A company that sells radio-controlled boats and cars, small drills and air pumps online needs a brushed DC motor for all of them, and sells the same motor as a spare. Customers fit it themselves, either soldering the leads or pushing on receptacles. Most returns are motors that arrive rattling or will not turn, so it must survive the post. It must run equally well in both directions. A radio receiver may sit beside it. The host keeps water out, fuses the supply and controls braking.

It is a cheap product, and cost matters at every piece. The maker is a small-motor factory with its own presswork, moulding and winding. Long-lived dies are affordable at this volume, but nobody on the line may adjust or hand-fit a part.

| Need | Target or limit |
|---|---|
| Volume | 2,000,000 a year |
| Supply | 6 V nominal, 3 to 7.4 V DC |
| Unloaded speed at 6 V | 16,300 rpm |
| Rated load at 6 V | 11 mN m, drawing 24 W |
| Stall torque at 6 V | 80 mN m |
| Side load on shaft | 5 N, 5.2 mm ahead of the pilot |
| Host's bore | 29.5 mm |
| Mounting face to terminal ends | 48 mm at most |
| Mass | 95 g at most |
| Mounting | pilot 10 mm across, 2.6 high; two M2.6 x 0.45 threads 16 mm apart; screws enter up to 2 mm |
| Shaft | 2.3 mm round, for press-on pinions, at least 6 mm free ahead of the pilot |
| Terminals | flat tabs 2.8 x 0.5 mm, also solderable; 64 N push |
| Duty | five-minute runs with cooling between, 50 h in all |
| Boxed drop | 1 m, stopped within 10 mm of packing; still runs |

## Design

**1. What the targets ask of the winding**

At 16,300 rpm (1,707 rad/s) the winding must generate nearly the full 6 V, so the torque constant is about 5.8 / 1,707 = 3.4 mN m/A. Friction takes about 0.7 A. Rated torque then needs 11 / 3.4 + 0.7 = 3.9 A, which is the 24 W allowed. Stall needs about 25 A, so the whole circuit may have 6 / 25 = 0.24 ohm.

The other cases are the 5 N side load, a 64 N push on a terminal, and the drop. A 1 m fall stopped in 10 mm is about 100 g.

**2. Enough steel round the magnets, inside 29.5 mm**

Two ferrite arcs, 3.8 mm thick and 20 long, line a drawn can of 27.7 mm. I estimate 0.1 mWb a pole. Half of it returns each way through the can's wall, between the magnets. The air windows are there too, and leave 17.5 mm of the magnets' length in steel. A 0.9 mm wall alone gives 15.8 mm², or 3.2 T, far beyond what steel carries.

- A can 1.6 mm thick all over carries the flux, but adds about 11 g where there is none. That is more than the 10 g left under the mass limit.
- A 0.7 mm sleeve, 20 mm long, adds 14 mm² just where it is needed. The flux density falls to 1.7 T.

The sleeve wins, and the motor is 29.1 mm across. Its seam lies over the middle of one magnet, where no flux crosses it. It is rolled 5° further than it sits, so it grips the can, and a catch pressed into the can locks it.

**3. Three teeth, for the winder's sake**

Five teeth would run more smoothly, but need five coils, five commutator bars and five fused joints. Three teeth meet the brief with three of each.

The core is 34 sheets of 0.5 mm electrical steel, 17.5 mm across, with a 0.4 mm air gap. Each tooth carries 35 turns of 0.45 mm wire. With 210 conductors, 210 x 0.1 / 6.28 gives 3.3 mN m/A, close to the need. A coil has 0.19 ohm. In delta, one coil lies parallel to two in series, 0.13 ohm, which leaves 0.11 for brushes and contacts.

**4. Alike in both directions**

The hooks stand in line with the slots, so a brush bridges two bars just as that coil's tooth faces a pole. The brushes therefore sit on the pole axis, with neutral timing. Three keys on the commutator enter keyways in the core and hold the timing within about 1°.

A brush is 2.5 mm wide on a 6 mm track. Two opposite brushes leave 131° between their edges, and a bar spans 113°, so both never touch one bar. At 3.5 mm wide they would leave only 109° and short the supply.

A ring varistor soldered to the hooks takes the switching spikes.

**5. Brush pressure to the end of life**

A brush sliding in a tube needs the tube, a coil spring and a flexible lead on each side. One phosphor-bronze leaf, 0.14 x 4.4 mm, guides the brush, presses it and carries its current. The leaf wins on piece count.

It has 3.2 mm of stroke at about 0.17 N/mm: 0.55 N on a new brush and about 0.15 N when 2.3 of its 3.5 mm are gone. Root stress is 0.55 x 10.9 / 0.0144 = 415 MPa. Spring-hard strip yields above 500, but its loss of force in the heat has to be tested. The 50 h life allows 2.3 / 50 = 0.046 mm of wear an hour.

**6. A shaft on two oiled bushes**

Ball bearings would run cooler but cost too much here. With 5 N ahead of the pilot, the front bush carries about 6 N and the rear one 1 N. The hardened shaft, ground to 2.29 mm, bends at 5 x 8.3 / 1.18 = 35 MPa. The front bush is 4.4 mm long and bears on 3.8 mm of the shaft. On 2.9 mm it would run at 2.2 MPa m/s, and handbooks allow oiled bronze about 1.8.

The bushes are sintered bronze with 0.015 mm of running play. Each is pressed in over a sizing pin, so no tool cuts the bore and its pores stay open. Thrust washers, picked by thickness, leave 0.3 mm of end play.

**7. Magnets that survive the post**

Glue needs dosing and curing time. Instead, six half-moon stops are sheared inward from the can's wall: four for the magnets' front ends and two for their sides. A wire spring in the opposite gap pushes each magnet with an estimated 12 N. At 100 g an 8.1 g magnet pulls 8 N. Two prongs on the brush holder end 0.3 mm behind the magnets and stop them from sliding back.

**8. Terminals that take a push**

Each brass terminal passes through a nylon holder. Two pairs of barbs and a lance struck after fitting give 1.2 mm² of bearing: 64 / 1.2 = 53 MPa. Four staked pegs tie the holder to the steel end plate. The nearest two carry about 35 N each, or 17 MPa, as the terminal stands a little outside them. The plate lands on a ledge 0.4 mm wide in the can, under four folded tabs.

**Making, at two million a year**

- Can: deep-drawn DC01 steel, pierced, lanced, tapped and plated. An extruded neck gives each mounting thread 1.5 mm of depth.
- End plate: pressed from galvanised sheet, with its boss gathered in stages.
- Sleeve, terminals, arms and commutator bars: stamped from strip and formed.
- Laminations: a progressive die whose half-sheared pegs lock the pack together. The last sheet is pierced instead, which parts one pack from the next.
- Shaft: cut from wire, knurled, hardened and ground. Spacer: cold-headed brass. Magnet spring: bent from spring wire.
- Bushes: pressed and sintered, with chamfers ending in lands so that the punches have no feather edge.
- Commutator core: phenolic moulded round the bars, since it stands the heat of fusing. Holder: glass-filled nylon with 0.6° of draft.
- Bought: magnets, brushes, varistor, washers, epoxy powder and wire.

There are no cables; the host's leads go straight on to the tabs.

**Assembly and service**

1. Press the pack on the shaft and coat it with epoxy.
2. Glue on the commutator, because phenolic is too brittle to press. Press on the spacer.
3. Wind the coils as one wire, fuse the hooks, solder the varistor, skim the track and balance. Add the washers.
4. Press the front bush into the can. Slide in the magnets and spring, fit the sleeve and magnetise.
5. Press the rear bush into the plate, stake on the holder, and fit the terminals with their arms and brushes.
6. Insert the rotor. A two-pin key through the plate's curved slots holds the brushes open while the cap slides home.
7. Close the rim, fold the tabs and test.

The motor is not opened for service; it is replaced whole.

**Check against the brief**

- Volume: met for the pieces, which come from dies, moulds, headers and wire benders. Machines pick the thrust washers and balance the rotor, as nobody may hand-fit a part; to be tested. Cost: not costed; piece prices and line times have to be worked out.
- Supply, speed, rated load and 24 W: to be tested. The calculation agrees, but rests on the estimated flux.
- Stall torque: to be tested. It needs brushes and contacts within 0.11 ohm.
- Side load: met for the shaft, at 35 MPa against over 500 in fatigue for hardened 100Cr6. The front bush sees 6 / (2.29 x 3.8) = 0.7 MPa at 2.4 m/s at 7.4 V unloaded, or 1.7 MPa m/s, which is close to the 1.8 allowed. To be tested.
- Host's bore: met, 29.1 mm in 29.5. Length: met, 44.5 mm of 48.
- Mass: met, about 85 g by estimate.
- Mounting: met, with a pilot 10 x 2.6 mm and two M2.6 x 0.45 threads at 16 mm. Screws may enter 3.4 mm; longer ones approach the coils.
- Shaft: met, 7.2 mm free, of which 6.7 is full diameter. Pinions must be pressed on with the shaft's rear end supported, or the push goes through the glued commutator; that end stands 0.3 mm proud of the rear boss.
- Terminals: met by calculation at 64 N. Even the lance's 0.8 mm² alone would see 80 MPa, and moist PA6-GF30 stands about 100. The 2.8 x 0.5 mm brass tabs take solder; whether its heat loosens them in the nylon is to be tested.
- Duty and life: to be tested. About 7 W of heat leaves through vents and windows, and the sleeve and holder leave only 5.5 mm of each window's length clear.
- Drop: to be tested. The rotor's load on the shaft, bushes and tabs at 100 g has to be worked out first.
- Both directions: to be tested. The timing is neutral, but the leaf swings the brush slightly off the pole axis as it wears.
- Radio receiver: to be tested. There is no capacitor or choke; if the motor disturbs a receiver, capacitors from the tabs to the can must be added.

Two weak spots remain. Beside the catch the flux density reaches about 1.9 T; if the measured flux falls short, the catch must move over the magnet opposite the seam. Reversing at full speed on 6 V puts an estimated 300 kA/m on magnets good for 310, and on 7.4 V it would exceed that, so the host must brake first. The buyer has yet to confirm that every host does.

design.py (build123d, millimetres) builds the pieces and their assembly, and ends with product, the parts list, where each made piece names the folder of its shop programs. Its other words: bodies: what moves as one, the first standing still; joins: how the copies of a body hold; joints: a tree, each at 0 in the pose drawn; flexible: thin and springy; cables: drawn only; order: each copy with the way it comes from, and how far; show: about six seconds of the product at work; stands: false if it is held, hung or bolted down; mounted: what a wall, door or bench holds; set: formed after fitting; in_place: wound, tied or threaded where it sits; yearly: how many are made in a year; spec: the ratings, loads, sizes and flows of such a product; drives: what moves each axis; tolerances: datums, sizes and fits that matter, by piece.

FILE: design.py
"""A 6 V carbon-brush DC motor with a flux sleeve."""

import math

from build123d import *


# Stations (_AT) run along the shaft from the front face. Angles run round it from the upper screw hole.
POLES = (90, 270)  # the middles of the magnets, and the brushes
GAPS = (0, 180)  # between the magnets: screws, windows and terminals
DRAFT = 0.6
LEAD_IN = 0.3

# Can
CAN_D, CAN_L, WALL, CAN_EDGE_R = 27.7, 38.7, 0.9, 1.8
BOSS_D, BOSS_H, BOSS_MOUTH = 10, 2.6, 6  # the 380 frame's pilot
BOSS_EDGE_R, BOSS_ROOT_R = 1, 0.2
BOSS_ENTRY_R = 0.6  # coined tight, so that the boss grips its bush over 1.7
RELIEF_D, RELIEF_DEPTH = 11, 0.1  # coined round the boss, so that the face seats flat
SCREW_D, SCREW_PITCH, SCREW_SPACING = 2.6, 0.45, 16  # the 380 frame's mounting face: two JIS M2.6 x 0.45 at 16
SCREW_MOUTH = 2.8
NECK_D, NECK_H = 3.3, 0.7  # extruded from the hole's own metal, for 3.3 threads; a screw may enter 3.4 before it nears the coils
VENT_R, VENT_W, VENT_ARC, VENT_ANGLE = 9.5, 3, 21, 54
LOCATOR_D, LOCATOR_R = 2, 11
WINDOW_AT, WINDOW_L, WINDOW_W = 28.7, 12.2, 4
STOP_AT, STOP_ANGLE, STOP_BALL_R, STOP_DEPTH, STOP_BACK, STOP_BLEND_R = 5.1, 27, 2.5, 1.1, 0.5, 1.2
STOP_T = 0.75  # the wall, where a stop stretches it
SEAT_AT, BAND_D = 36.2, 27.8  # the band round the rim, which stands a little proud where the seat is ironed
SEAT_D, SEAT_CHAMFER = 26.7, 0.2  # pilots the end plate, which lands on a ledge of 0.4
MOUTH_FLARE = 0.2  # the seat stands wider until a collet closes it, and so centres the plate, before the tabs are folded
TABS, TAB_ANGLE, TAB_W, TAB_SLIT, TAB_SINK, TAB_REACH = 4, 42, 2, 0.15, 0.1, 0.9
KEY_W, KEY_PLAY = 3, 0.1  # clocks the end plate

# Flux sleeve
SLEEVE_AT, SLEEVE_L, SLEEVE_T = 5.4, 20, 0.7
SLEEVE_FREE = 5  # degrees that it is rolled further than it sits: 0.4 undersize, it grips the can at a third of its yield
SEAM_ARC = 6  # the seam lies over the middle of a magnet, where no flux crosses it
CATCH_W, CATCH_L, CATCH_TILT, CATCH_PLAY = 2.2, 2.2, 18, 0.1

# Magnets and their spring
MAGNET_L, MAGNET_ARC, MAGNET_TIP, AIR_GAP = 20, 120, 1.8, 0.4
SPRING_D, SPRING_KNEE_AT, SPRING_R = 1.4, 20, 3
SPRING_FREE = 5.5  # degrees that its nose stands wider than it sits: 12 N on each magnet

# Shaft and bearings
SHAFT_D, SHAFT_OUT, SHAFT_TIP_R = 2.3, 9.8, 0.5  # takes the 380 frame's press-on pinions
SHAFT_L, SHAFT_UNDER = 50.9, 0.01  # ground to f6
KNURL_D, KNURL_AT = 2.38, 3.4  # the crests of a straight knurl under the spacer and the core
FRONT_BUSH_L, REAR_BUSH_L, BUSH_LAND, BUSH_GRIP = 4.4, 3, 0.15, 0.05  # the front one bears on 3.8 of the shaft, for 1.7 MPa m/s
BUSH_PLAY = 0.015  # on the journal; the bore is sized last, by the pin that the bush is pressed in over
BOSS_TOL, BUSH_TOL, BORE_TOL, KNURL_TOL = 0.021, 0.013, 0.009, 0.025  # plus or minus: a bush's seat, its outside, its loose bore, and the knurl
WELL_D, WELL_DEPTH = 4.2, 0.3  # the oil well in a bush's outer face
WASHER_D, WASHER_BORE, WASHER_T, END_PLAY = 5, 2.4, 0.3, 0.3  # the washers are picked by thickness to leave this play
SPACER_D, SPACER_FLANGE_D, SPACER_FLANGE_T, SPACER_EDGE_R = 4, 5.4, 0.9, 0.2

# Rotor core
TEETH, CORE_D, SHEET_T, SHEETS = 3, 17.5, 0.5, 34
HUB_D, STEM_W, MOUTH_W = 5.6, 3.5, 2
SHOE_R, SHOE_OFFSET, SLOT_CORNER_R = 8.7, 1.4, 0.25  # the underside of a tooth's shoe
LOCK_D, LOCK_H, LOCK_R, LOCK_GRIP = 1, 0.25, 7.2, 0.02  # a half-sheared peg in each tooth locks a sheet into the next
KEYWAY_W, KEYWAY_REACH, KEYWAY_R = 1, 2.2, 0.25  # in the bore, under each tooth: they clock the commutator
EPOXY_T = 0.2

# Winding: 35 turns in five layers on each tooth, 0.19 ohm a coil
WIRE_D, WIRE_PITCH = 0.45, 0.48
FIRST_TURN, END_TURN_LIFT, END_TURN_R = 2.7, 0.55, 0.7
LAYER_ENDS = (0, 8, 0, 7, 1, 6)  # the places along the stem at which the layers turn back
LEAD_R, LEAD_REACH = 0.5, 1.4

# Commutator: three copper bars, moulded into a phenolic core
COMM_D, SEGMENT_T, SEGMENT_GAP = 6, 0.5, 0.35
TRACK_AT, TRACK_L = 28.7, 5.7
HOOK_W, HOOK_L, HOOK_GAP = 1.2, 1.1, 0.5
HOOK_OPEN, HOOK_ANGLE = 2, 80  # a hook's straight length and angle while it stands open for the winder
ANCHOR_L, ANCHOR_SLOPE, ANCHOR_R = 1, 40, 0.4  # tangs that dive into the core and dovetail a bar at both ends
ANCHOR_SLIT, ANCHOR_ROOT_W, ANCHOR_TIP_W, REAR_ANCHOR_W = 0.25, 1.2, 0.5, 2  # two beside the hook, and one behind the track
COMM_DRAFT, COMM_SLEEVE_D, COMM_HEAD_D, COMM_HEAD_L, COMM_GLUE = 1, 4.8, 5.9, 2.4, 0.03
LOBE_D, LOBE_GAP = 5.8, 1.2  # the lobes that bury the rear anchors
COMM_KEY_L, COMM_KEY_PLAY = 1.2, 0.06  # three keys in the core's keyways hold the timing within 1 degree
VARISTOR_D, VARISTOR_BORE, VARISTOR_T = 9.4, 6.2, 0.6  # its electrodes face the hooks' tips, away from the track
OIL_WASHER_D, OIL_WASHER_BORE, OIL_WASHER_T = 5.9, 2.2, 0.5

# End plate
PLATE_PLAY = 0.02
DISH_D, DISH_H, DISH_RUN, DISH_R = 16, 0.8, 1.2, 1
REAR_BOSS_D, REAR_BOSS_H, REAR_MOUTH = 8, 3.7, 4.8
REAR_VENT_D, REAR_VENT_R, REAR_VENT_ANGLE = 2, 6.3, 115
# A key's two 1.2 pins enter these slots inside the free arms; turned to the far ends, they hold the brushes 0.2 or more off the track
SPREAD_R, SPREAD_W, SPREAD_ARC, SPREAD_ANGLE = 6.5, 1.4, 42, 49

# Brush holder
HOLDER_D, HOLDER_H, HOLDER_WALL, HOLDER_FLOOR, HOLDER_OPENING, HOLDER_FILLET = 25.6, 5.3, 0.9, 0.9, 15, 0.25
GATE_FLAT = 0.5  # a flat on each side of the rim; the gate lies on one, where its vestige clears the can
PRONG_W, PRONG_ANGLE, PRONG_PLAY = 3.6, 147, 0.3
PEG_D, PEG_R, PEG_ANGLE, PEG_HEAD_D, PEG_HEAD_H = 1.6, 11, 28, 2.6, 0.5
SOCKET_L, SOCKET_W, SOCKET_H, SOCKET_CORNER_R, CAP_PLAY = 5.4, 2.2, 1.2, 0.7, 0.25

# Terminals
TERMINAL_R, TERMINAL_TIP, TERMINAL_TIP_R = 11.25, 44.5, 0.7
TERMINAL_W, TERMINAL_T = 2.8, 0.5  # flat tab 2.8 x 0.5, DIN 46244
EYE_L, EYE_W, EYE_FROM_TIP = 2, 1.3, 1.9
FOOT_W, FOOT_L, FOOT_R, WAIST_W = 5.2, 5.3, 0.3, 3.4
BARBS, BARB_W, BARB_FIRST, BARB_PITCH, BARB_LAND, BARB_RAMP, BARB_GRIP = 2, 3.9, 0.4, 0.9, 0.25, 0.4, 0.4
# Struck after fitting, the lance bears on the socket's end: with the barbs it takes a receptacle's push of 64 N at 53 MPa
LANCE_W, LANCE_L, LANCE_RISE = 1.6, 1.1, 0.6
RIVET_D, RIVET_SPACING, RIVET_HEAD_D, RIVET_HEAD_H, RIVET_PLAY = 1, 2.1, 1.3, 0.08, 0.04

# Brush arms and brushes
ARM_T, ARM_W, ARM_R = 0.14, 4.4, 0.6
ARM_ROOT, ARM_KNEE, ARM_SLANT, ARM_TIP = 2.2, 4.2, 20, 3
ARM_ROOT_FREE, ARM_KNEE_FREE = 14, 7  # degrees that its two bends are bent further than they sit; so shared, they seat the brush square
LIP_W, LIP_H, LIP_R, LIP_GRIP = 1.4, 1.1, 0.4, 0.16  # the lips bed into the brush's shank
BRUSH_AT, BRUSH_W, BRUSH_H, BRUSH_BACK = 32.2, 2.5, 3.5, 6.5  # narrow enough that both never reach one segment
SHANK_H, SHANK_L, SHANK_PLAY = 2, 1.5, 0.15

ROLL = 38

# Sizes that follow
LEAN = math.tan(math.radians(DRAFT))
CAN_BORE = CAN_D - 2 * WALL
BOSS_BORE = BOSS_D - 2 * WALL
REAR_BOSS_BORE = REAR_BOSS_D - 2 * WALL
JOURNAL_D = SHAFT_D - SHAFT_UNDER
BUSH_BORE = JOURNAL_D + BUSH_PLAY
PLATE_D = SEAT_D - PLATE_PLAY
COMM_CORE_D = COMM_D - 2 * SEGMENT_T
CORE_L = SHEETS * SHEET_T
CORE_AT = STOP_AT + (MAGNET_L - CORE_L) / 2
COMM_AT = CORE_AT + CORE_L
KNURL_L = COMM_AT - KNURL_AT
MAGNET_END = STOP_AT + MAGNET_L
FRONT_BUSH_AT = WALL - BOSS_H
SPACER_AT = FRONT_BUSH_AT + FRONT_BUSH_L + END_PLAY / 2 + WASHER_T
SPACER_L = CORE_AT - SPACER_AT
REAR_BUSH_END = SEAT_AT + REAR_BOSS_H
COMM_END = REAR_BUSH_END - REAR_BUSH_L - END_PLAY / 2 - WASHER_T - OIL_WASHER_T
FOOT_AT = SEAT_AT - HOLDER_FLOOR
SLOT_L = HOLDER_FLOOR + SOCKET_H
RIVET_PROUD = ARM_T + RIVET_HEAD_H * (RIVET_HEAD_D / RIVET_D) ** 2
LIP_ROOT = (BRUSH_W - LIP_GRIP) / 2 + ARM_T + LIP_R
ARM_ROOT_X = TERMINAL_R - TERMINAL_T / 2 - ARM_T
ARM_KNEE_X = ARM_ROOT_X - (BRUSH_BACK - ARM_KNEE) / math.tan(math.radians(ARM_SLANT))
AXIS_HEIGHT = CAN_D / 2 + SLEEVE_T
CATCH_ANGLE = GAPS[1]
LOCATOR_ANGLE = SEAM_ANGLE = KEY_ANGLE = POLES[1]
VENT_ANGLES = [gap + side * VENT_ANGLE for gap in GAPS for side in (-1, 1)]
PEG_ANGLES = [gap + side * PEG_ANGLE for gap in GAPS for side in (-1, 1)]
SPREAD_ANGLES = [gap + SPREAD_ANGLE for gap in GAPS]
TAB_ANGLES = [TAB_ANGLE + 360 / TABS * k for k in range(TABS)]
SLOT_ANGLE = 180 / TEETH
TOOTH_ANGLES = [2 * SLOT_ANGLE * k for k in range(TEETH)]
HOOK_ANGLES = [angle + SLOT_ANGLE for angle in TOOTH_ANGLES]
STANDING = (Align.CENTER, Align.CENTER, Align.MIN)


def polar(r, angle):
    return r * math.cos(math.radians(angle)), r * math.sin(math.radians(angle))


def wall_plane(angle, r, z):
    """Tangent to a cylinder: x runs round it, y along it and z outward."""
    return Plane((*polar(r, angle), z), x_dir=(*polar(1, angle + 90), 0), z_dir=(*polar(1, angle), 0))


def rounded_outline(corners):
    """A face from corners (x, y, corner radius)."""
    with BuildSketch() as sketch:
        with BuildLine():
            FilletPolyline([c[:2] for c in corners], radius=[c[2] for c in corners], close=True)
        make_face()
    return sketch.sketch


def turned(corners):
    """A body of revolution about z from corners (radius, z, corner radius)."""
    with BuildPart() as part:
        with BuildSketch(Plane.XZ):
            add(rounded_outline(corners))
        revolve(axis=Axis.Z)
    return part.part


def arc_slots(r, width, arc, angles):
    with BuildSketch() as sketch:
        for angle in angles:
            with BuildLine(mode=Mode.PRIVATE):
                middle = CenterArc((0, 0), r, angle - arc / 2, arc)
            SlotArc(middle, width)
    return sketch.sketch


def rotor_sector(gap):
    """The share of one tooth or segment about x, less half a gap on each side."""
    apex = gap / 2 / math.sin(math.radians(SLOT_ANGLE))
    x, y = polar(2 * CORE_D, SLOT_ANGLE)
    with BuildSketch() as sector:
        Polygon((apex, 0), (apex + x, -y), (apex + x, y), align=None)
    return sector.sketch


def arc_wall(bore, thickness, start, arc, length):
    with BuildPart() as wall:
        with BuildSketch(Plane.XZ.rotated((0, 0, start))):
            with Locations((bore / 2, 0)):
                Rectangle(thickness, length, align=Align.MIN)
        revolve(axis=Axis.Z, revolution_arc=arc)
    return wall.part


def ring(outside, bore, length):
    with BuildPart() as part:
        with BuildSketch():
            Circle(outside / 2)
            Circle(bore / 2, mode=Mode.SUBTRACT)
        extrude(amount=length)
    return part.part


def bent_wire(d, points, radii):
    """Round wire through points, bent at each inner point to its radius."""
    points, edges = [Vector(p) for p in points], []
    here = points[0]
    for before, corner, after, r in zip(points, points[1:], points[2:], radii):
        into, out = (corner - before).normalized(), (after - corner).normalized()
        cut = r * math.tan(math.radians(into.get_angle(out)) / 2)
        start, end = corner - into * cut, corner + out * cut
        edges += [Edge.make_line(here, start), Edge.make_tangent_arc(start, into, end)]
        here = end
    path = Wire([*edges, Edge.make_line(here, points[-1])])
    with BuildPart() as wire:
        with BuildSketch(Plane(points[0], z_dir=points[1] - points[0])):
            Circle(d / 2)
        sweep(path=path, clean=False)
    return wire.part


# ---------------------------------------------------------------- stator


def can_outside(rim, flare):
    band = (BAND_D + flare) / 2
    return [(BOSS_D / 2, -BOSS_H, BOSS_EDGE_R), (BOSS_D / 2, RELIEF_DEPTH, BOSS_ROOT_R), (RELIEF_D / 2, RELIEF_DEPTH, 0),
            (RELIEF_D / 2, 0, 0), (CAN_D / 2, 0, CAN_EDGE_R), (CAN_D / 2, SEAT_AT - (BAND_D - CAN_D) / 2, 0), (band, SEAT_AT, 0), (band, rim, 0)]


def can_inside(rim, flare):
    seat = (SEAT_D + flare) / 2
    return [(BOSS_BORE / 2, FRONT_BUSH_AT, BOSS_EDGE_R - WALL), (BOSS_BORE / 2, WALL, BOSS_ENTRY_R),
            (CAN_BORE / 2, WALL, CAN_EDGE_R - WALL), (CAN_BORE / 2, SEAT_AT, 0), (seat, SEAT_AT, 0),
            (seat, rim - 2 * SEAT_CHAMFER, 0), (seat + SEAT_CHAMFER, rim, 0)]


def stop_faces():
    """The sheared faces that the magnets bear on: four for their front ends, two for the sides away from the spring."""
    ends = [(pole + side * STOP_ANGLE, STOP_AT, (0, 0, 1)) for pole in POLES for side in (-1, 1)]
    edge = POLES[0] - MAGNET_ARC / 2
    sides = [(side * edge, SPRING_KNEE_AT, (*polar(1, side * (edge + 90)), 0)) for side in (-1, 1)]
    return [Plane((*polar(CAN_D / 2, angle), z), x_dir=(*polar(1, angle), 0), z_dir=facing) for angle, z, facing in ends + sides]


def half_moon(shear, grow, within):
    """What a lancing punch sweeps through the wall; grown by a wall, the bulge behind it."""
    with BuildPart() as moon:
        with Locations(shear), Locations((STOP_BALL_R - STOP_DEPTH, 0, STOP_BACK)):
            Sphere(STOP_BALL_R + grow)
        split(bisect_by=shear, keep=Keep.BOTTOM)
        Cylinder(within, 2 * CAN_L, mode=Mode.INTERSECT)
    return moon.part


def make_can(finished=True):
    """Unfinished, it is the drawn and pierced cup, without its stops and with its rim open."""
    flare = 0 if finished else MOUTH_FLARE
    with BuildPart() as can:
        add(turned([(BOSS_MOUTH / 2, -BOSS_H, 0), *can_outside(CAN_L, flare),
                    *can_inside(CAN_L, flare)[::-1], (BOSS_MOUTH / 2, FRONT_BUSH_AT, 0)]))
        with Locations((0, 0, WALL)), PolarLocations(SCREW_SPACING / 2, 2):
            Cylinder(NECK_D / 2, NECK_H, align=STANDING)
        # Front face: vents, locating hole, mounting threads
        with BuildSketch():
            add(arc_slots(VENT_R, VENT_W, VENT_ARC, VENT_ANGLES))
            with Locations(polar(LOCATOR_R, LOCATOR_ANGLE)):
                Circle(LOCATOR_D / 2)
        extrude(amount=2 * WALL, both=True, mode=Mode.SUBTRACT)
        with Locations(Rotation(180, 0, 0)), PolarLocations(SCREW_SPACING / 2, 2):
            CounterSinkHole(SCREW_D / 2, SCREW_MOUTH / 2, depth=3 * WALL, counter_sink_angle=90)
        # Side windows
        with BuildSketch(*[wall_plane(angle, CAN_D / 2, WINDOW_AT) for angle in GAPS]):
            SlotOverall(WINDOW_L, WINDOW_W)
        extrude(amount=-4 * WALL, mode=Mode.SUBTRACT)
        # Hole for the sleeve's catch and notch for the end plate's key
        with BuildSketch(wall_plane(CATCH_ANGLE, CAN_D / 2, SLEEVE_AT)):
            Rectangle(CATCH_W + 2 * CATCH_PLAY, CATCH_L, align=(Align.CENTER, Align.MIN))
        with BuildSketch(wall_plane(KEY_ANGLE, CAN_D / 2, SEAT_AT)):
            Rectangle(KEY_W + KEY_PLAY, CAN_L, align=(Align.CENTER, Align.MIN))
        extrude(amount=2 * WALL, both=True, mode=Mode.SUBTRACT)
        if not finished:
            return can.part
        # Half-moon magnet stops, lanced into the empty can; the wall rolls softly into each
        for shear in stop_faces():
            add(half_moon(shear, STOP_T, (CAN_D - WALL) / 2))
            add(half_moon(shear, 0, CAN_D), mode=Mode.SUBTRACT)
        dents = [face for face in can.faces().filter_by(GeomType.SPHERE) if face.radius < STOP_BALL_R + STOP_T / 2]
        fillet([edge for dent in dents for edge in dent.edges() if math.hypot((edge @ 0.5).X, (edge @ 0.5).Y) > CAN_D / 2 - 0.01], STOP_BLEND_R)
        # Rim tabs, sheared free and folded on to the end plate
        under, rim, back, tip = SEAT_AT + WALL, (BAND_D - SEAT_D) / 2, BAND_D / 2 - TAB_SINK, SEAT_D / 2 - TAB_REACH
        with BuildSketch(*[wall_plane(angle, BAND_D / 2, under) for angle in TAB_ANGLES]):
            Rectangle(TAB_W + 2 * TAB_SLIT, CAN_L, align=(Align.CENTER, Align.MIN))
        extrude(amount=-2 * WALL, mode=Mode.SUBTRACT)
        with BuildSketch(*[Plane.XZ.rotated((0, 0, angle)) for angle in TAB_ANGLES]):
            add(rounded_outline([(back, under - TAB_SINK, 0), (back, under + rim, rim - TAB_SINK), (tip, under + rim, 0),
                                 (tip, under, 0), (SEAT_D / 2, under, 0), (SEAT_D / 2, under - TAB_SINK, 0)]))
        extrude(amount=TAB_W / 2, both=True)
    return can.part


def make_flux_sleeve(staked=True):
    outside = CAN_D / 2 + SLEEVE_T
    with BuildPart() as sleeve:
        add(arc_wall(CAN_D, SLEEVE_T, SEAM_ANGLE + SEAM_ARC / 2, 360 - SEAM_ARC, SLEEVE_L))
        if not staked:
            return sleeve.part
        # The catch, sheared from the front edge and pressed into the can
        with BuildSketch(wall_plane(CATCH_ANGLE, outside, 0)):
            Rectangle(CATCH_W + CATCH_PLAY, 2 * CATCH_L)
        extrude(amount=2 * SLEEVE_T, both=True, mode=Mode.SUBTRACT)
        arc = math.degrees(CATCH_W / outside)
        root = Axis((outside - CATCH_PLAY, 0, CATCH_L), (0, 1, 0))
        add(arc_wall(CAN_D, SLEEVE_T, -arc / 2, arc, CATCH_L).rotate(root, CATCH_TILT), rotation=(0, 0, CATCH_ANGLE))
    return sleeve.part


def bush_section(seat, length):
    """The outer and the inner end of a bush. Its chamfers end in a land, so that the punches have no feather edge."""
    r, bore = (seat + BUSH_GRIP) / 2, BUSH_BORE / 2
    face = r - LEAD_IN - BUSH_LAND
    outer_end = [(bore, WELL_DEPTH), (WELL_D / 2 - WELL_DEPTH, WELL_DEPTH), (WELL_D / 2, 0), (face, 0), (r - BUSH_LAND, LEAD_IN), (r, LEAD_IN)]
    inner_end = [(r, length - LEAD_IN), (r - BUSH_LAND, length - LEAD_IN), (face, length),
                 (bore + BUSH_LAND + LEAD_IN, length), (bore + BUSH_LAND, length - LEAD_IN), (bore, length - LEAD_IN)]
    return [[(*corner, 0) for corner in end] for end in (outer_end, inner_end)]


def make_front_bush():
    outer_end, inner_end = bush_section(BOSS_BORE, FRONT_BUSH_L)
    return turned(outer_end + inner_end)


def make_magnet():
    bore = CORE_D + 2 * AIR_GAP
    with BuildPart() as magnet:
        add(arc_wall(bore, (CAN_BORE - bore) / 2, -MAGNET_ARC / 2, MAGNET_ARC, MAGNET_L))
        chamfer(magnet.edges().filter_by(Axis.Z).sort_by(Axis.X)[:2], MAGNET_TIP)
        chamfer(magnet.edges().filter_by(GeomType.CIRCLE).sort_by(SortBy.RADIUS)[-2:], LEAD_IN)
    return magnet.part


def spring_points():
    """Its nose stops on the can's front wall. Its knees press into the corners between the can's bore and the magnets' sides."""
    r = (CAN_BORE - SPRING_D) / 2
    x, y = polar(r, POLES[0] - MAGNET_ARC / 2 - math.degrees(math.asin(SPRING_D / 2 / r)))
    centre, knee, end = SPRING_D / 2 + SPRING_R, SPRING_KNEE_AT - WALL, MAGNET_END - WALL
    flank = math.atan2(y, knee - centre) - math.asin(SPRING_R / math.hypot(y, knee - centre))
    apex = centre - SPRING_R / math.sin(flank)
    return [(x, -y, end), (x, -y, knee), (x, 0, apex), (x, y, knee), (x, y, end)]


def make_magnet_spring():
    return bent_wire(SPRING_D, spring_points(), [SPRING_R] * 3)


# ---------------------------------------------------------------- rotor


def make_shaft():
    r, start = JOURNAL_D / 2, SHAFT_OUT + KNURL_AT
    end = start + KNURL_L
    with BuildPart() as shaft:
        add(turned([(0, 0, 0), (r, 0, 0), (r, start, 0), (KNURL_D / 2, start + LEAD_IN, 0), (KNURL_D / 2, end - LEAD_IN, 0),
                    (r, end, 0), (r, SHAFT_L, 0), (0, SHAFT_L, 0)]))
        rims = shaft.edges().filter_by(GeomType.CIRCLE).sort_by(Axis.Z)
        fillet([rims[0], rims[-1]], SHAFT_TIP_R)
    return shaft.part


def lamination_outline():
    """Three teeth, the first along x. Each shoe tapers toward its tips."""
    with BuildSketch() as tooth:
        Circle(CORE_D / 2)
        with Locations((-SHOE_OFFSET, 0)):
            Circle(SHOE_R, mode=Mode.SUBTRACT)
        Rectangle((SHOE_R - SHOE_OFFSET + CORE_D / 2) / 2, STEM_W, align=(Align.MIN, Align.CENTER))
        add(rotor_sector(MOUTH_W), mode=Mode.INTERSECT)
    with BuildSketch() as outline:
        Circle(HUB_D / 2)
        with PolarLocations(0, TEETH):
            add(tooth.sketch)
        fillet([v for v in outline.vertices() if math.hypot(v.X, v.Y) < CORE_D / 2 - SLOT_CORNER_R], SLOT_CORNER_R)
    return outline.sketch


def keyways():
    with BuildSketch() as ways:
        with PolarLocations(KEYWAY_REACH, TEETH):
            RectangleRounded(KEYWAY_REACH - SHAFT_D / 3, KEYWAY_W, KEYWAY_R, align=(Align.MAX, Align.CENTER))
    return ways.sketch


def core_sheet():
    with BuildPart() as sheet:
        with BuildSketch():
            add(lamination_outline())
            Circle(SHAFT_D / 2, mode=Mode.SUBTRACT)
            add(keyways(), mode=Mode.SUBTRACT)
        extrude(amount=SHEET_T)
    return sheet.part


def make_lamination():
    """Its three pegs press into the pits of the next sheet, so the pack leaves the die in one piece with its slots in line."""
    with BuildPart() as lamination:
        add(core_sheet())
        with PolarLocations(LOCK_R, TEETH):
            Cylinder((LOCK_D + LOCK_GRIP) / 2, SHEET_T + LOCK_H, align=STANDING)
            Cylinder(LOCK_D / 2, LOCK_H, align=STANDING, mode=Mode.SUBTRACT)
    return lamination.part


def make_end_lamination():
    """Pierced where the others have pegs, which parts one pack from the next."""
    with BuildPart() as lamination:
        add(core_sheet())
        with PolarLocations(LOCK_R, TEETH):
            Hole(LOCK_D / 2)
    return lamination.part


def make_core_insulation():
    """The epoxy skin in the slots and on both ends; the pole faces and the hub stay bare."""
    steel = lamination_outline()
    with BuildPart() as skin:
        with BuildSketch(Plane.XY.offset(-EPOXY_T)):
            add(steel)
            offset(amount=EPOXY_T)
            Circle(CORE_D / 2 - EPOXY_T, mode=Mode.INTERSECT)
            Circle((COMM_SLEEVE_D + EPOXY_T) / 2, mode=Mode.SUBTRACT)
        extrude(amount=CORE_L + 2 * EPOXY_T)
        extrude(steel, amount=CORE_L, dir=(0, 0, 1), mode=Mode.SUBTRACT)
    return skin.part


def make_coil():
    """One tooth's wire, turn by turn, from one hook to the next. The tooth points along x, and the core starts at z = 0."""
    def side(layer):
        return STEM_W / 2 + EPOXY_T + (layer + 0.5) * WIRE_PITCH

    def lift(layer):
        return EPOXY_T + END_TURN_LIFT + layer * WIRE_PITCH

    def bend(layer):
        return END_TURN_R + layer * WIRE_PITCH

    def in_slot(sign, r, aside, z):
        """A point in the slot on that side of the tooth, moved aside toward the tooth."""
        out, across = polar(r, SLOT_ANGLE), polar(aside, SLOT_ANGLE - 90)
        return out[0] + across[0], sign * (out[1] + across[1]), z

    turns = [(LAYER_ENDS[0], 0)]
    for layer, (first, last) in enumerate(zip(LAYER_ENDS, LAYER_ENDS[1:])):
        step = 1 if last > first else -1
        turns += [(place, layer) for place in range(first + step, last + step, step)]

    hook_r, hook_z = (COMM_D + WIRE_D) / 2, TRACK_AT - HOOK_L - CORE_AT
    floor_r = HUB_D / 2 + EPOXY_T + WIRE_PITCH / 2
    # From the first hook down the floor of the slot
    corners = [(in_slot(-1, hook_r, 0, hook_z), 0), (in_slot(-1, hook_r, LEAD_REACH, hook_z), LEAD_R),
               (in_slot(-1, floor_r, WIRE_PITCH / 2, CORE_L + lift(2)), LEAD_R), (in_slot(-1, floor_r, WIRE_PITCH / 2, -lift(0)), bend(0))]
    # Each turn steps along the stem at the front end, and out to the next layer at the rear
    for (place, layer), (_, back) in zip(turns, turns[1:]):
        x = FIRST_TURN + place * WIRE_PITCH
        corners += [((x, side(layer), -lift(layer)), bend(layer)), ((x, side(layer), CORE_L + lift(layer)), bend(layer)),
                    ((x, -side(back), CORE_L + lift(layer)), bend(layer)), ((x, -side(back), -lift(back)), bend(back))]
    # The last turn runs on to the second hook
    place, layer = turns[-1]
    x = FIRST_TURN + place * WIRE_PITCH
    corners += [((x, side(layer), -lift(layer)), bend(layer)), ((x, side(layer), hook_z - LEAD_R), 2 * LEAD_R),
                (in_slot(1, hook_r, LEAD_REACH, hook_z), LEAD_R), (in_slot(1, hook_r, 0, hook_z), 0)]
    return bent_wire(WIRE_D, [point for point, _ in corners], [r for _, r in corners[1:-1]])


def make_spacer():
    r, flange, bore, length, edge = SPACER_D / 2, SPACER_FLANGE_D / 2, SHAFT_D / 2, SPACER_L, SPACER_EDGE_R
    return turned([(bore, 0, 0), (flange, 0, edge), (flange, SPACER_FLANGE_T, edge), (r, SPACER_FLANGE_T, edge),
                   (r, length, edge), (bore + LEAD_IN, length, 0), (bore, length - LEAD_IN, 0)])


def open_hook(reach):
    """Root and tip of an open hook's front and back faces: radius, z, bend radius."""
    half = math.tan(math.radians(HOOK_ANGLE / 2))
    faces = []
    for r, bend in ((COMM_CORE_D / 2, HOOK_GAP / 2 + SEGMENT_T), (COMM_D / 2, HOOK_GAP / 2)):
        z = -HOOK_L - bend * half
        forward, out = polar(bend * half + reach, HOOK_ANGLE)
        faces.append([(r, z, bend), (r + out, z - forward, 0)])
    return faces


def anchor(way, length=ANCHOR_L):
    """Bend and tip of the inner and the outer face of an anchor that leaves the track forward (-1) or rearward (1): radius, z, bend radius."""
    edge, faces = TRACK_L * (way > 0), []
    for r, bend in ((COMM_CORE_D / 2, ANCHOR_R), (COMM_D / 2, ANCHOR_R + SEGMENT_T)):
        corner = bend * math.tan(math.radians(ANCHOR_SLOPE / 2))
        faces.append([(r, edge + way * corner, bend), (r - (length - corner) * math.tan(math.radians(ANCHOR_SLOPE)), edge + way * length, 0)])
    return faces


def tongue(section, plan):
    """A part of a bar's shell about x, from its section in radius and z, and its outline in y and z."""
    with BuildPart() as strip:
        with BuildSketch(Plane.XZ.rotated((0, 0, -SLOT_ANGLE))):
            add(section)
        revolve(axis=Axis.Z, revolution_arc=2 * SLOT_ANGLE)
        with BuildSketch(Plane.YZ):
            add(plan)
        extrude(amount=2 * COMM_D, mode=Mode.INTERSECT)
    return strip.part


def make_segment(closed=True):
    """A third of the brush track, with three anchors. Its hook stands open for the winder, and is then closed and fused on the wire."""
    def bent(faces, edge):
        inner, outer = faces
        return rounded_outline([(COMM_CORE_D / 2, edge, 0), *inner, *outer[::-1], (COMM_D / 2, edge, 0)])

    fold, slit = HOOK_GAP / 2, HOOK_W / 2 + ANCHOR_SLIT
    with BuildSketch() as closed_hook:
        with Locations((COMM_D / 2 + fold, -HOOK_L)):
            Circle(fold + SEGMENT_T)
            Rectangle(2 * (fold + SEGMENT_T), HOOK_L, align=(Align.CENTER, Align.MIN))
            Circle(fold, mode=Mode.SUBTRACT)
            Rectangle(HOOK_GAP, 2 * HOOK_L, align=(Align.CENTER, Align.MIN), mode=Mode.SUBTRACT)
    with BuildSketch() as front_anchors:
        Polygon((slit, 0), (slit, -ANCHOR_L), (slit + ANCHOR_TIP_W, -ANCHOR_L), (slit + ANCHOR_ROOT_W, 0), align=None)
        mirror(about=Plane.YZ)
    hook = tongue(closed_hook.sketch if closed else bent(open_hook(HOOK_OPEN), 0), Rectangle(HOOK_W, TRACK_L))
    rear_anchor = tongue(bent(anchor(1), TRACK_L / 2), Rectangle(REAR_ANCHOR_W, 4 * TRACK_L))
    with BuildPart() as segment:
        with BuildSketch():
            Circle(COMM_D / 2)
            Circle(COMM_CORE_D / 2, mode=Mode.SUBTRACT)
            add(rotor_sector(SEGMENT_GAP), mode=Mode.INTERSECT)
        extrude(amount=TRACK_L)
        add([hook, rear_anchor, tongue(bent(anchor(-1), TRACK_L / 2), front_anchors.sketch)])
    return segment.part


def commutator_blank():
    """The core's outer form, with a tooth along x and z = 0 at the track's front edge. Its sleeve stops on the laminations."""
    lean = math.tan(math.radians(COMM_DRAFT))
    front, end, bore = COMM_AT - TRACK_AT, COMM_END - TRACK_AT, (JOURNAL_D + COMM_GLUE) / 2
    with BuildPart() as blank:
        add(turned([(bore, front + LEAD_IN / 2, 0), (bore + LEAD_IN / 2, front, 0), (COMM_SLEEVE_D / 2, front, 0),
                    (COMM_SLEEVE_D / 2 - lean * (front + COMM_HEAD_L), -COMM_HEAD_L, 0), (COMM_HEAD_D / 2 - lean * COMM_HEAD_L, -COMM_HEAD_L, 0),
                    (COMM_HEAD_D / 2, 0, 0), (COMM_CORE_D / 2, 0, 0), (COMM_CORE_D / 2, end, 0), (bore, end, 0)]))
        # Lobes over the rear anchors; the gaps between the bars run out between them
        with BuildSketch(Plane.XY.offset(TRACK_L)):
            with PolarLocations(0, TEETH, SLOT_ANGLE):
                add(rotor_sector(LOBE_GAP))
            Circle(LOBE_D / 2, mode=Mode.INTERSECT)
        extrude(amount=end - TRACK_L, taper=COMM_DRAFT)
        Hole(bore)
        # Keys, in line with the teeth
        with BuildSketch(Plane.XY.offset(front)):
            with PolarLocations(KEYWAY_REACH - COMM_KEY_PLAY, TEETH):
                RectangleRounded(KEYWAY_REACH - COMM_KEY_PLAY - bore - LEAD_IN / 3, KEYWAY_W - COMM_KEY_PLAY, KEYWAY_R, align=(Align.MAX, Align.CENTER))
        extrude(amount=-COMM_KEY_L)
        chamfer(blank.edges().group_by(Axis.Z)[0], LEAD_IN / 2)
    return blank.part


def make_commutator_core():
    """Moulded round the three bars, whose anchors it buries."""
    bar = make_segment()
    with BuildPart() as core:
        add(commutator_blank())
        with PolarLocations(0, TEETH, SLOT_ANGLE):
            add(bar, mode=Mode.SUBTRACT)
    return core.part


def make_varistor():
    return ring(VARISTOR_D, VARISTOR_BORE, VARISTOR_T)


def make_oil_washer():
    return ring(OIL_WASHER_D, OIL_WASHER_BORE, OIL_WASHER_T)


def make_thrust_washer():
    return ring(WASHER_D, WASHER_BORE, WASHER_T)


# ---------------------------------------------------------------- end cap


def plate_inside(rim):
    dish = DISH_D / 2 - WALL * math.tan(math.atan2(DISH_H, DISH_RUN) / 2)
    return [(REAR_BOSS_BORE / 2, REAR_BOSS_H, BOSS_EDGE_R - WALL), (REAR_BOSS_BORE / 2, DISH_H, BOSS_ROOT_R + WALL),
            (dish, DISH_H, DISH_R), (dish + DISH_RUN, 0, DISH_R + WALL), (rim, 0, 0)]


def plate_outside(rim):
    return [(REAR_BOSS_D / 2, REAR_BOSS_H + WALL, BOSS_EDGE_R), (REAR_BOSS_D / 2, DISH_H + WALL, BOSS_ROOT_R),
            (DISH_D / 2, DISH_H + WALL, DISH_R + WALL), (DISH_D / 2 + DISH_RUN, WALL, DISH_R), (rim, WALL, 0)]


def make_end_plate():
    with BuildPart() as plate:
        add(turned([(REAR_MOUTH / 2, REAR_BOSS_H, 0), *plate_inside(PLATE_D / 2),
                    *plate_outside(PLATE_D / 2)[::-1], (REAR_MOUTH / 2, REAR_BOSS_H + WALL, 0)]))
        # The key that clocks the cap in the can
        with BuildSketch():
            with PolarLocations(CAN_BORE / 2 - KEY_PLAY, 1, KEY_ANGLE):
                RectangleRounded(2 * WALL, KEY_W, WALL / 2)
        extrude(amount=WALL)
        # Slots for the brush key, vents, holes for the holder's pegs, notches for the terminals' sockets
        with BuildSketch():
            add(arc_slots(SPREAD_R, SPREAD_W, SPREAD_ARC, SPREAD_ANGLES))
            with PolarLocations(REAR_VENT_R, 2, REAR_VENT_ANGLE):
                Circle(REAR_VENT_D / 2)
            with Locations([polar(PEG_R, angle) for angle in PEG_ANGLES]):
                Circle((PEG_D + CAP_PLAY) / 2)
            with PolarLocations(TERMINAL_R + SOCKET_W / 2, 2):
                RectangleRounded(2 * SOCKET_W + CAP_PLAY, SOCKET_L + CAP_PLAY, SOCKET_CORNER_R)
        extrude(amount=REAR_BOSS_H, mode=Mode.SUBTRACT)
    return plate.part


def make_rear_bush():
    outer_end, inner_end = bush_section(REAR_BOSS_BORE, REAR_BUSH_L)
    return turned(outer_end + inner_end)


def flatted(top, bottom):
    """A drafted disc between two corners (radius, z, corner radius), with the gate's flats at +y and -y."""
    side = [(r - GATE_FLAT, z, corner) for r, z, corner in (top, bottom)]
    with BuildPart() as disc:
        add(turned([(0, top[1], 0), top, bottom, (0, bottom[1], 0)]))
        with BuildSketch(Plane.YZ):
            add(rounded_outline([*side, *[(-y, z, corner) for y, z, corner in side[::-1]]]))
        extrude(amount=HOLDER_D, both=True, mode=Mode.INTERSECT)
    return disc.part


def make_brush_holder(staked=True):
    """z = 0 is the face that lies on the end plate. Its two prongs stop the magnets and their spring if a knock shifts them."""
    r, reach = HOLDER_D / 2, SEAT_AT - MAGNET_END - PRONG_PLAY

    def wall(height):
        return [(r, 0, 0), (r - LEAN * height, -height, 0), (r - HOLDER_WALL + LEAN * height, -height, 0)]

    rim, outer_lip, inner_lip = wall(HOLDER_H)
    floor = (r - HOLDER_WALL + LEAN * HOLDER_FLOOR, -HOLDER_FLOOR, HOLDER_FILLET)
    with BuildPart() as prongs:
        with BuildSketch():
            Rectangle(2 * HOLDER_D, PRONG_W, rotation=PRONG_ANGLE)
        extrude(amount=-reach, taper=DRAFT)
        add(turned([*wall(reach), (r - HOLDER_WALL, 0, 0)]), mode=Mode.INTERSECT)
    with BuildPart() as holder:
        # The cup: its outside and its hollow both have the two flats, so the wall stays even
        add(flatted(rim, outer_lip))
        add(flatted(floor, inner_lip), mode=Mode.SUBTRACT)
        Hole(HOLDER_OPENING / 2)
        add(prongs.part)
        # Sockets that lead the terminals through the plate; the fillet stops short of each terminal's foot
        with BuildSketch():
            with PolarLocations(TERMINAL_R, 2):
                RectangleRounded(SOCKET_W, SOCKET_L, SOCKET_CORNER_R)
        extrude(amount=SOCKET_H, taper=DRAFT)
        with BuildSketch(Plane.XY.offset(-HOLDER_FLOOR)):
            with PolarLocations(TERMINAL_R, 2):
                Rectangle(TERMINAL_T, BARB_W - BARB_GRIP)
        extrude(amount=SLOT_L, mode=Mode.SUBTRACT)
        with BuildSketch(Plane.XY.offset(-HOLDER_FLOOR)):
            with PolarLocations(TERMINAL_R, 2):
                Rectangle(TERMINAL_T + CAP_PLAY, FOOT_W)
        extrude(amount=-2 * HOLDER_FILLET, mode=Mode.SUBTRACT)
        # Pegs, heat-staked behind the plate
        with Locations([polar(PEG_R, angle) for angle in PEG_ANGLES]):
            if staked:
                Cylinder(PEG_D / 2, WALL, align=STANDING)
                with Locations((0, 0, WALL)):
                    Cylinder(PEG_HEAD_D / 2, PEG_HEAD_H, align=STANDING)
            else:
                Cylinder(PEG_D / 2, WALL + PEG_HEAD_H * (PEG_HEAD_D / PEG_D) ** 2, align=STANDING)
    return holder.part


def terminal_corners():
    """The flat outline. x = 0 is the shoulder that stops on the holder's floor; the barbs bite into its slot."""
    half = [(-FOOT_L, FOOT_W / 2, FOOT_R), (0, FOOT_W / 2, FOOT_R), (0, WAIST_W / 2, 0)]
    for k in range(BARBS):
        x = BARB_FIRST + k * BARB_PITCH
        half += [(x, WAIST_W / 2, 0), (x, BARB_W / 2, 0), (x + BARB_LAND, BARB_W / 2, 0), (x + BARB_LAND + BARB_RAMP, WAIST_W / 2, 0)]
    half += [(SLOT_L + LANCE_L - LEAD_IN, WAIST_W / 2, 0), (SLOT_L + LANCE_L, TERMINAL_W / 2, 0), (TERMINAL_TIP - FOOT_AT, TERMINAL_W / 2, TERMINAL_TIP_R)]
    return [(x, -y, r) for x, y, r in half] + half[::-1]


def make_terminal(fitted=True):
    """Flat, with two half-sheared rivets for the brush arm on its upper face, which looks toward the shaft."""
    with BuildPart() as terminal:
        with BuildSketch():
            add(rounded_outline(terminal_corners()))
            with Locations((TERMINAL_TIP - FOOT_AT - EYE_FROM_TIP, 0)):
                SlotOverall(EYE_L, EYE_W, mode=Mode.SUBTRACT)
        extrude(amount=TERMINAL_T)
        with Locations((BRUSH_AT - FOOT_AT, 0)), GridLocations(0, RIVET_SPACING, 1, 2):
            Cylinder(RIVET_D / 2, TERMINAL_T + (ARM_T if fitted else RIVET_PROUD), align=STANDING)
            Cylinder(RIVET_D / 2, RIVET_PROUD, align=STANDING, mode=Mode.SUBTRACT)
            if fitted:
                with Locations((0, 0, TERMINAL_T + ARM_T)):
                    Cylinder(RIVET_HEAD_D / 2, RIVET_HEAD_H, align=STANDING)
        if not fitted:
            return terminal.part
        # The lance: sheared across at the socket's end, and pushed outward, away from the plate's steel
        ramp = [(SLOT_L, 0), (SLOT_L, -LANCE_RISE), (SLOT_L + LANCE_L, 0)]
        for level, mode in ((0, Mode.ADD), (TERMINAL_T, Mode.SUBTRACT)):
            with BuildSketch(Plane.XZ):
                Polygon([(x, z + level) for x, z in ramp], align=None)
            extrude(amount=LANCE_W / 2, both=True, mode=mode)
    return terminal.part


def make_brush_arm():
    """A leaf spring about the shaft's axis: its root lies on the terminal at +x, and it carries the brush at +y."""
    root, back, knee = ARM_ROOT_X, BRUSH_BACK, ARM_KNEE_X
    past_root, past_knee = (ARM_T * math.tan(math.radians(angle / 2)) for angle in (90 - ARM_SLANT, ARM_SLANT))
    grip, join = (BRUSH_W - LIP_GRIP) / 2, LIP_ROOT + 2 * ARM_T
    with BuildPart() as arm:
        with BuildSketch():
            add(rounded_outline([
                (root, -ARM_ROOT, 0), (root + ARM_T, -ARM_ROOT, 0), (root + ARM_T, ARM_KNEE + past_root, ARM_R + ARM_T),
                (knee + past_knee, back + ARM_T, ARM_R + ARM_T), (-ARM_TIP, back + ARM_T, 0), (-ARM_TIP, back, 0),
                (knee, back, ARM_R), (root, ARM_KNEE, ARM_R)]))
        extrude(amount=ARM_W / 2, both=True)
        with BuildSketch(Plane.YZ.offset(root)):
            with GridLocations(RIVET_SPACING, 0, 2, 1):
                Circle((RIVET_D + RIVET_PLAY) / 2)
        extrude(amount=ARM_T, mode=Mode.SUBTRACT)
        # The window for the brush's shank, and the two lips that grip it
        with BuildSketch(Plane.XZ.offset(-back)):
            Rectangle(2 * (LIP_ROOT + ARM_T), SHANK_H + SHANK_PLAY)
        extrude(amount=-ARM_T, mode=Mode.SUBTRACT)
        with BuildSketch():
            add(rounded_outline([(join, back, 0), (join, back + ARM_T, 0), (grip + ARM_T, back + ARM_T, LIP_R),
                                 (grip + ARM_T, back + LIP_H, 0), (grip, back + LIP_H, 0), (grip, back, LIP_R + ARM_T)]))
            mirror(about=Plane.YZ)
        extrude(amount=LIP_W / 2, both=True)
    return arm.part


def make_brush():
    """At +y of the shaft's axis. Its face is curved to the commutator, and its shoulders bear on the arm."""
    with BuildPart() as brush:
        with BuildSketch():
            Rectangle(BRUSH_W, BRUSH_BACK, align=(Align.CENTER, Align.MIN))
            Circle(COMM_D / 2, mode=Mode.SUBTRACT)
        extrude(amount=BRUSH_H / 2, both=True)
        with Locations((0, BRUSH_BACK, 0)):
            Box(BRUSH_W, SHANK_L, SHANK_H, align=(Align.CENTER, Align.MIN, Align.CENTER))
        chamfer(brush.faces().sort_by(Axis.Y)[-1].edges(), LEAD_IN)
    return brush.part


# ---------------------------------------------------------------- assembly

AXIS_POINT, FRONT, REAR = [0, 0, AXIS_HEIGHT], [-1, 0, 0], [1, 0, 0]
MOTOR = Location(AXIS_POINT, (-ROLL, 0, 0)) * Location(Plane((0, 0, 0), x_dir=(0, 0, 1), z_dir=(1, 0, 0)))
TERMINAL_SEAT = Location(Plane((TERMINAL_R + TERMINAL_T / 2, 0, 0), x_dir=(0, 0, 1), z_dir=(-1, 0, 0)))


def station(z, angle=0):
    return MOTOR * Location((0, 0, z), (0, 0, angle))


def outward(angle):
    up, toward = polar(1, angle - ROLL)
    return [0, -toward, up]

if __name__ == "__main__":
    magnet, lamination, coil, segment = make_magnet(), make_lamination(), make_coil(), make_segment()
    washer, terminal, arm, brush = make_thrust_washer(), make_terminal(), make_brush_arm(), make_brush()
    assembly = Compound(children=[
        station(0) * make_can(),  # Can-1
        station(SLEEVE_AT) * make_flux_sleeve(),  # Flux sleeve-1
        station(FRONT_BUSH_AT) * make_front_bush(),  # Front bush-1
        *[station(STOP_AT, angle) * magnet for angle in POLES],  # Magnet
        station(WALL, GAPS[1]) * make_magnet_spring(),  # Magnet spring-1
        station(-SHAFT_OUT) * make_shaft(),  # Shaft-1
        *[station(CORE_AT + k * SHEET_T) * lamination for k in range(SHEETS - 1)],  # Lamination
        station(COMM_AT - SHEET_T) * make_end_lamination(),  # End lamination-1
        station(CORE_AT) * make_core_insulation(),  # Core insulation-1
        *[station(CORE_AT, angle) * coil for angle in TOOTH_ANGLES],  # Coil
        station(SPACER_AT) * make_spacer(),  # Spacer-1
        station(TRACK_AT) * make_commutator_core(),  # Commutator core-1
        *[station(TRACK_AT, angle) * segment for angle in HOOK_ANGLES],  # Segment
        station(TRACK_AT) * make_varistor(),  # Varistor-1
        station(COMM_END) * make_oil_washer(),  # Oil washer-1
        *[station(z) * washer for z in (SPACER_AT - WASHER_T, COMM_END + OIL_WASHER_T)],  # Thrust washer
        station(SEAT_AT) * make_end_plate(),  # End plate-1
        station(REAR_BUSH_END) * Rotation(180, 0, 0) * make_rear_bush(),  # Rear bush-1
        station(SEAT_AT) * make_brush_holder(),  # Brush holder-1
        *[station(FOOT_AT, angle) * TERMINAL_SEAT * terminal for angle in GAPS],  # Terminal
        *[station(BRUSH_AT, angle) * arm for angle in GAPS],  # Brush arm
        *[station(BRUSH_AT, angle) * brush for angle in GAPS],  # Brush
    ])


def copies(name, count):
    return [f"{name}-{k + 1}" for k in range(count)]


def put(name, way, travel):
    return {"put": [name], "from": way, "travel": travel}


def held(d, z, band):
    return {"at": [d / 2, 0, z], "size": [-band, band]}


LAMINATIONS = [*copies("Lamination", SHEETS - 1), "End lamination-1"]
COILS, SEGMENTS = copies("Coil", TEETH), copies("Segment", TEETH)

product = {
    "name": "Brushed DC motor",
    "yearly": 2000000,
    "pieces": {
        "Can": {"folder": "can", "material": "steel DC01", "finish": "zinc steel", "set": True},
        "Flux sleeve": {"folder": "flux_sleeve", "material": "galvanised steel DX51D", "finish": "galvanised steel", "set": True},
        "Front bush": {"folder": "front_bush", "material": "sintered bronze", "finish": "bronze"},
        # A high-coercivity motor grade: stalling on 7.4 V puts 200 kA/m on the magnets' edges
        "Magnet": {"bought": "ferrite arc magnet Y30H-2, HcJ 310 kA/m, R12.95 x R9.15 x 20, 120 deg", "material": "ferrite", "finish": "dark grey", "grams": 8.1},
        "Magnet spring": {"folder": "magnet_spring", "material": "spring steel", "finish": "blackened steel", "flexible": True},
        "Shaft": {"folder": "shaft", "material": "bearing steel 100Cr6", "finish": "steel"},
        "Lamination": {"folder": "lamination", "material": "electrical steel M400-50A", "finish": "steel"},
        "End lamination": {"folder": "end_lamination", "material": "electrical steel M400-50A", "finish": "steel"},
        # Only the powder and the wire are bought: the maker fuses the one on the stacked core and winds the other on it
        "Core insulation": {"bought": "epoxy insulating resin, class F, 0.2 thick", "material": "resin", "finish": "#4f8a45 plastic", "grams": 0.4},
        "Coil": {"bought": "enamelled copper winding wire 0.45, class F, 1.75 m", "material": "copper", "finish": "copper", "grams": 2.5},
        "Spacer": {"folder": "spacer", "material": "brass C260", "finish": "brass"},
        "Commutator core": {"folder": "commutator_core", "material": "bakelite", "finish": "black plastic"},
        "Segment": {"folder": "segment", "material": "copper", "finish": "copper", "set": True},
        "Varistor": {"bought": "ring varistor 9.4 x 6.2 x 0.6, three electrodes, 14 V", "material": "ceramic", "finish": "dark grey", "grams": 0.12},
        "Oil washer": {"bought": "vulcanised fibre washer 2.2 x 5.9 x 0.5", "material": "fibre", "finish": "#7a2e22 plastic", "grams": 0.015},
        "Thrust washer": {"bought": "nylon thrust washer 2.4 x 5 x 0.3", "material": "PA6", "finish": "white plastic", "grams": 0.005},
        "End plate": {"folder": "end_plate", "material": "galvanised steel DX51D", "finish": "galvanised steel"},
        "Rear bush": {"folder": "rear_bush", "material": "sintered bronze", "finish": "bronze"},
        "Brush holder": {"folder": "brush_holder", "material": "PA6-GF30", "finish": "#a8822e plastic", "set": True},
        "Terminal": {"folder": "terminal", "material": "brass C260", "finish": "brass", "set": True},
        "Brush arm": {"folder": "brush_arm", "material": "phosphor bronze", "finish": "bronze", "flexible": True},
        "Brush": {"bought": "copper-graphite motor brush 2.5 x 3.5 x 5", "material": "copper graphite", "finish": "#3b302c", "grams": 0.18},
    },
    "bodies": {
        "stator": ["Can-1"],
        "rotor": ["Shaft-1", *LAMINATIONS, "Core insulation-1", *COILS, "Spacer-1", "Commutator core-1", *SEGMENTS,
                  "Varistor-1", "Oil washer-1", *copies("Thrust washer", 2)],
    },
    "joins": [
        ["Front bush-1", "Can-1", "press"],
        ["Flux sleeve-1", "Can-1", "stake"],
        ["Can-1", "End plate-1", "stake"],
        ["Rear bush-1", "End plate-1", "press"],
        ["Brush holder-1", "End plate-1", "stake"],
        *[[f"Terminal-{k}", "Brush holder-1", "press"] for k in (1, 2)],  # barbed, and locked by the lance
        *[[f"Terminal-{k}", f"Brush arm-{k}", "stake"] for k in (1, 2)],
        *[[f"Brush-{k}", f"Brush arm-{k}", "clamp"] for k in (1, 2)],
        *[[hub, "Shaft-1", "press"] for hub in (*LAMINATIONS, "Spacer-1", "Oil washer-1")],
        *[[sheet, behind, "press"] for sheet, behind in zip(LAMINATIONS, LAMINATIONS[1:])],  # pegs in pits
        *[["Commutator core-1", bar, "overmould"] for bar in SEGMENTS],
        ["Commutator core-1", "Shaft-1", "glue"],  # phenolic is too brittle to press; its keys take the torque
        *[["Core insulation-1", end, "glue"] for end in (LAMINATIONS[0], LAMINATIONS[-1])],  # fused to every sheet, with no adhesive
        *[[winding, "Core insulation-1", "tie"] for winding in COILS],
        *[[COILS[k], SEGMENTS[k - end], "weld"] for k in range(TEETH) for end in (0, 1)],  # a delta, resistance-fused under the hooks
        *[["Varistor-1", bar, "solder"] for bar in SEGMENTS],  # soft solder, on the hooks' tips
    ],
    "joints": [{"name": "rotor", "type": "hinge", "on": "stator", "moves": "rotor", "at": AXIS_POINT, "axis": REAR}],
    # 105 turns in 0.1 mWb give about 3.4 mN m/A: 7,800 rpm at 3 V, 16,300 at 6 V and 20,200 at 7.4 V
    # Rated at 6 V. Both magnets and all three coils drive; one of each is named
    "drives": [{"joint": "rotor", "by": ["Magnet-1", "Coil-1"], "rated": 0.011, "peak": 0.08, "speed": 16300 * 6}],
    # One rail, 3 to 7.4 V DC from the host's switch or speed controller, which also fuses and stops it: 0.7 A idle, 4 A rated, 25 A stalled.
    # The host brakes the rotor before it reverses the leads.
    # Terminal-1, Brush arm-1, Brush-1, a segment, the three coils in delta, another segment, Brush-2, Brush arm-2, Terminal-2.
    # The motor is sold without leads, and has no brake, encoder or board.
    "cables": [],
    "order": [
        {"group": "commutator", "steps": [{"put": SEGMENTS}, put("Commutator core-1", FRONT, 14)]},  # moulded round them
        # The stamping die stacks and locks the pack
        {"group": "pack", "steps": [{"put": LAMINATIONS[:1]}, *[put(sheet, REAR, 2) for sheet in LAMINATIONS[1:]]]},
        {"group": "armature", "steps": [
            {"put": ["Shaft-1"]},
            put("@pack", REAR, 40),  # one stroke, to the press's depth stop
            {"put": ["Core insulation-1"], "in_place": "poured"},  # powder-coated
            put("@commutator", REAR, 22),
            put("Spacer-1", FRONT, 20),
            *[{"put": [winding], "in_place": "wound"} for winding in COILS],  # one unbroken wire, drawn as three
            put("Varistor-1", REAR, 14),
            # The track is now skimmed true and the armature balanced; neither cut is drawn
            put("Oil washer-1", REAR, 10),
            put("Thrust washer-1", FRONT, 14),
            put("Thrust washer-2", REAR, 8)]},
        *[{"group": f"brush gear {k}", "steps": [
            {"put": [f"Terminal-{k}"]},
            put(f"Brush arm-{k}", outward(angle + 180), 5),
            put(f"Brush-{k}", outward(angle - 90), 4)]} for k, angle in enumerate(GAPS, 1)],
        {"group": "end cap", "steps": [
            {"put": ["End plate-1"]},
            put("Rear bush-1", FRONT, 8),  # over a sizing pin that is piloted on the plate's rim: it leaves the bore in line and at size
            put("Brush holder-1", FRONT, 8),
            put("@brush gear 1", FRONT, 22),
            put("@brush gear 2", FRONT, 22)]},  # gripped with its arm bent back; let go, the two brushes lean on each other
        {"put": ["Can-1"]},
        put("Front bush-1", REAR, 42),  # over a sizing pin that is piloted in the plate's seat: it leaves the bore in line and at size
        put("Magnet-1", REAR, 36),
        put("Magnet-2", REAR, 36),
        put("Magnet spring-1", REAR, 40),
        put("Flux sleeve-1", FRONT, 30),  # the stator is then magnetised
        put("@armature", REAR, 50),
        put("@end cap", REAR, 20),  # with the brushes held open by the key in its slots
    ],
    "show": [{"move": {"rotor": 1440}, "seconds": 3.5, "steady": True}, {"move": {"rotor": 1440}, "seconds": 0.5},
             {"move": {"rotor": 720}, "seconds": 2, "steady": True}],
    # The fits that must keep their grip or their play. The bosses are sized in the last draw, and the bushes are re-pressed
    "tolerances": {
        "Can": {"features": [held(BOSS_BORE, FRONT_BUSH_AT / 2, BOSS_TOL)]},
        "End plate": {"features": [held(REAR_BOSS_BORE, REAR_BOSS_H - WALL, BOSS_TOL)]},
        **{bush: {"features": [held(seat + BUSH_GRIP, length / 2, BUSH_TOL), held(BUSH_BORE, length / 2, BORE_TOL)]}
           for bush, seat, length in (("Front bush", BOSS_BORE, FRONT_BUSH_L), ("Rear bush", REAR_BOSS_BORE, REAR_BUSH_L))},
        "Shaft": {"features": [held(KNURL_D, SHAFT_OUT + KNURL_AT + KNURL_L / 2, KNURL_TOL)]},
    },
    "stands": False,
    "mounted": ["Can-1"],
    "spec": {
        "grams": 85,
        "volts": 6, "watts": 24,
        "size": [SHAFT_OUT + TERMINAL_TIP, 2 * AXIS_HEIGHT, 2 * AXIS_HEIGHT],
        "mates": [["Can-1", f"M{SCREW_D}x{SCREW_PITCH}"]],
        "loads": [{"on": "Shaft-1", "newtons": 5, "way": [0, 0, -1], "at": [-SHAFT_OUT + 2, 0, AXIS_HEIGHT]},
                  {"joint": "rotor", "newton_metres": 0.08}],
    },
}
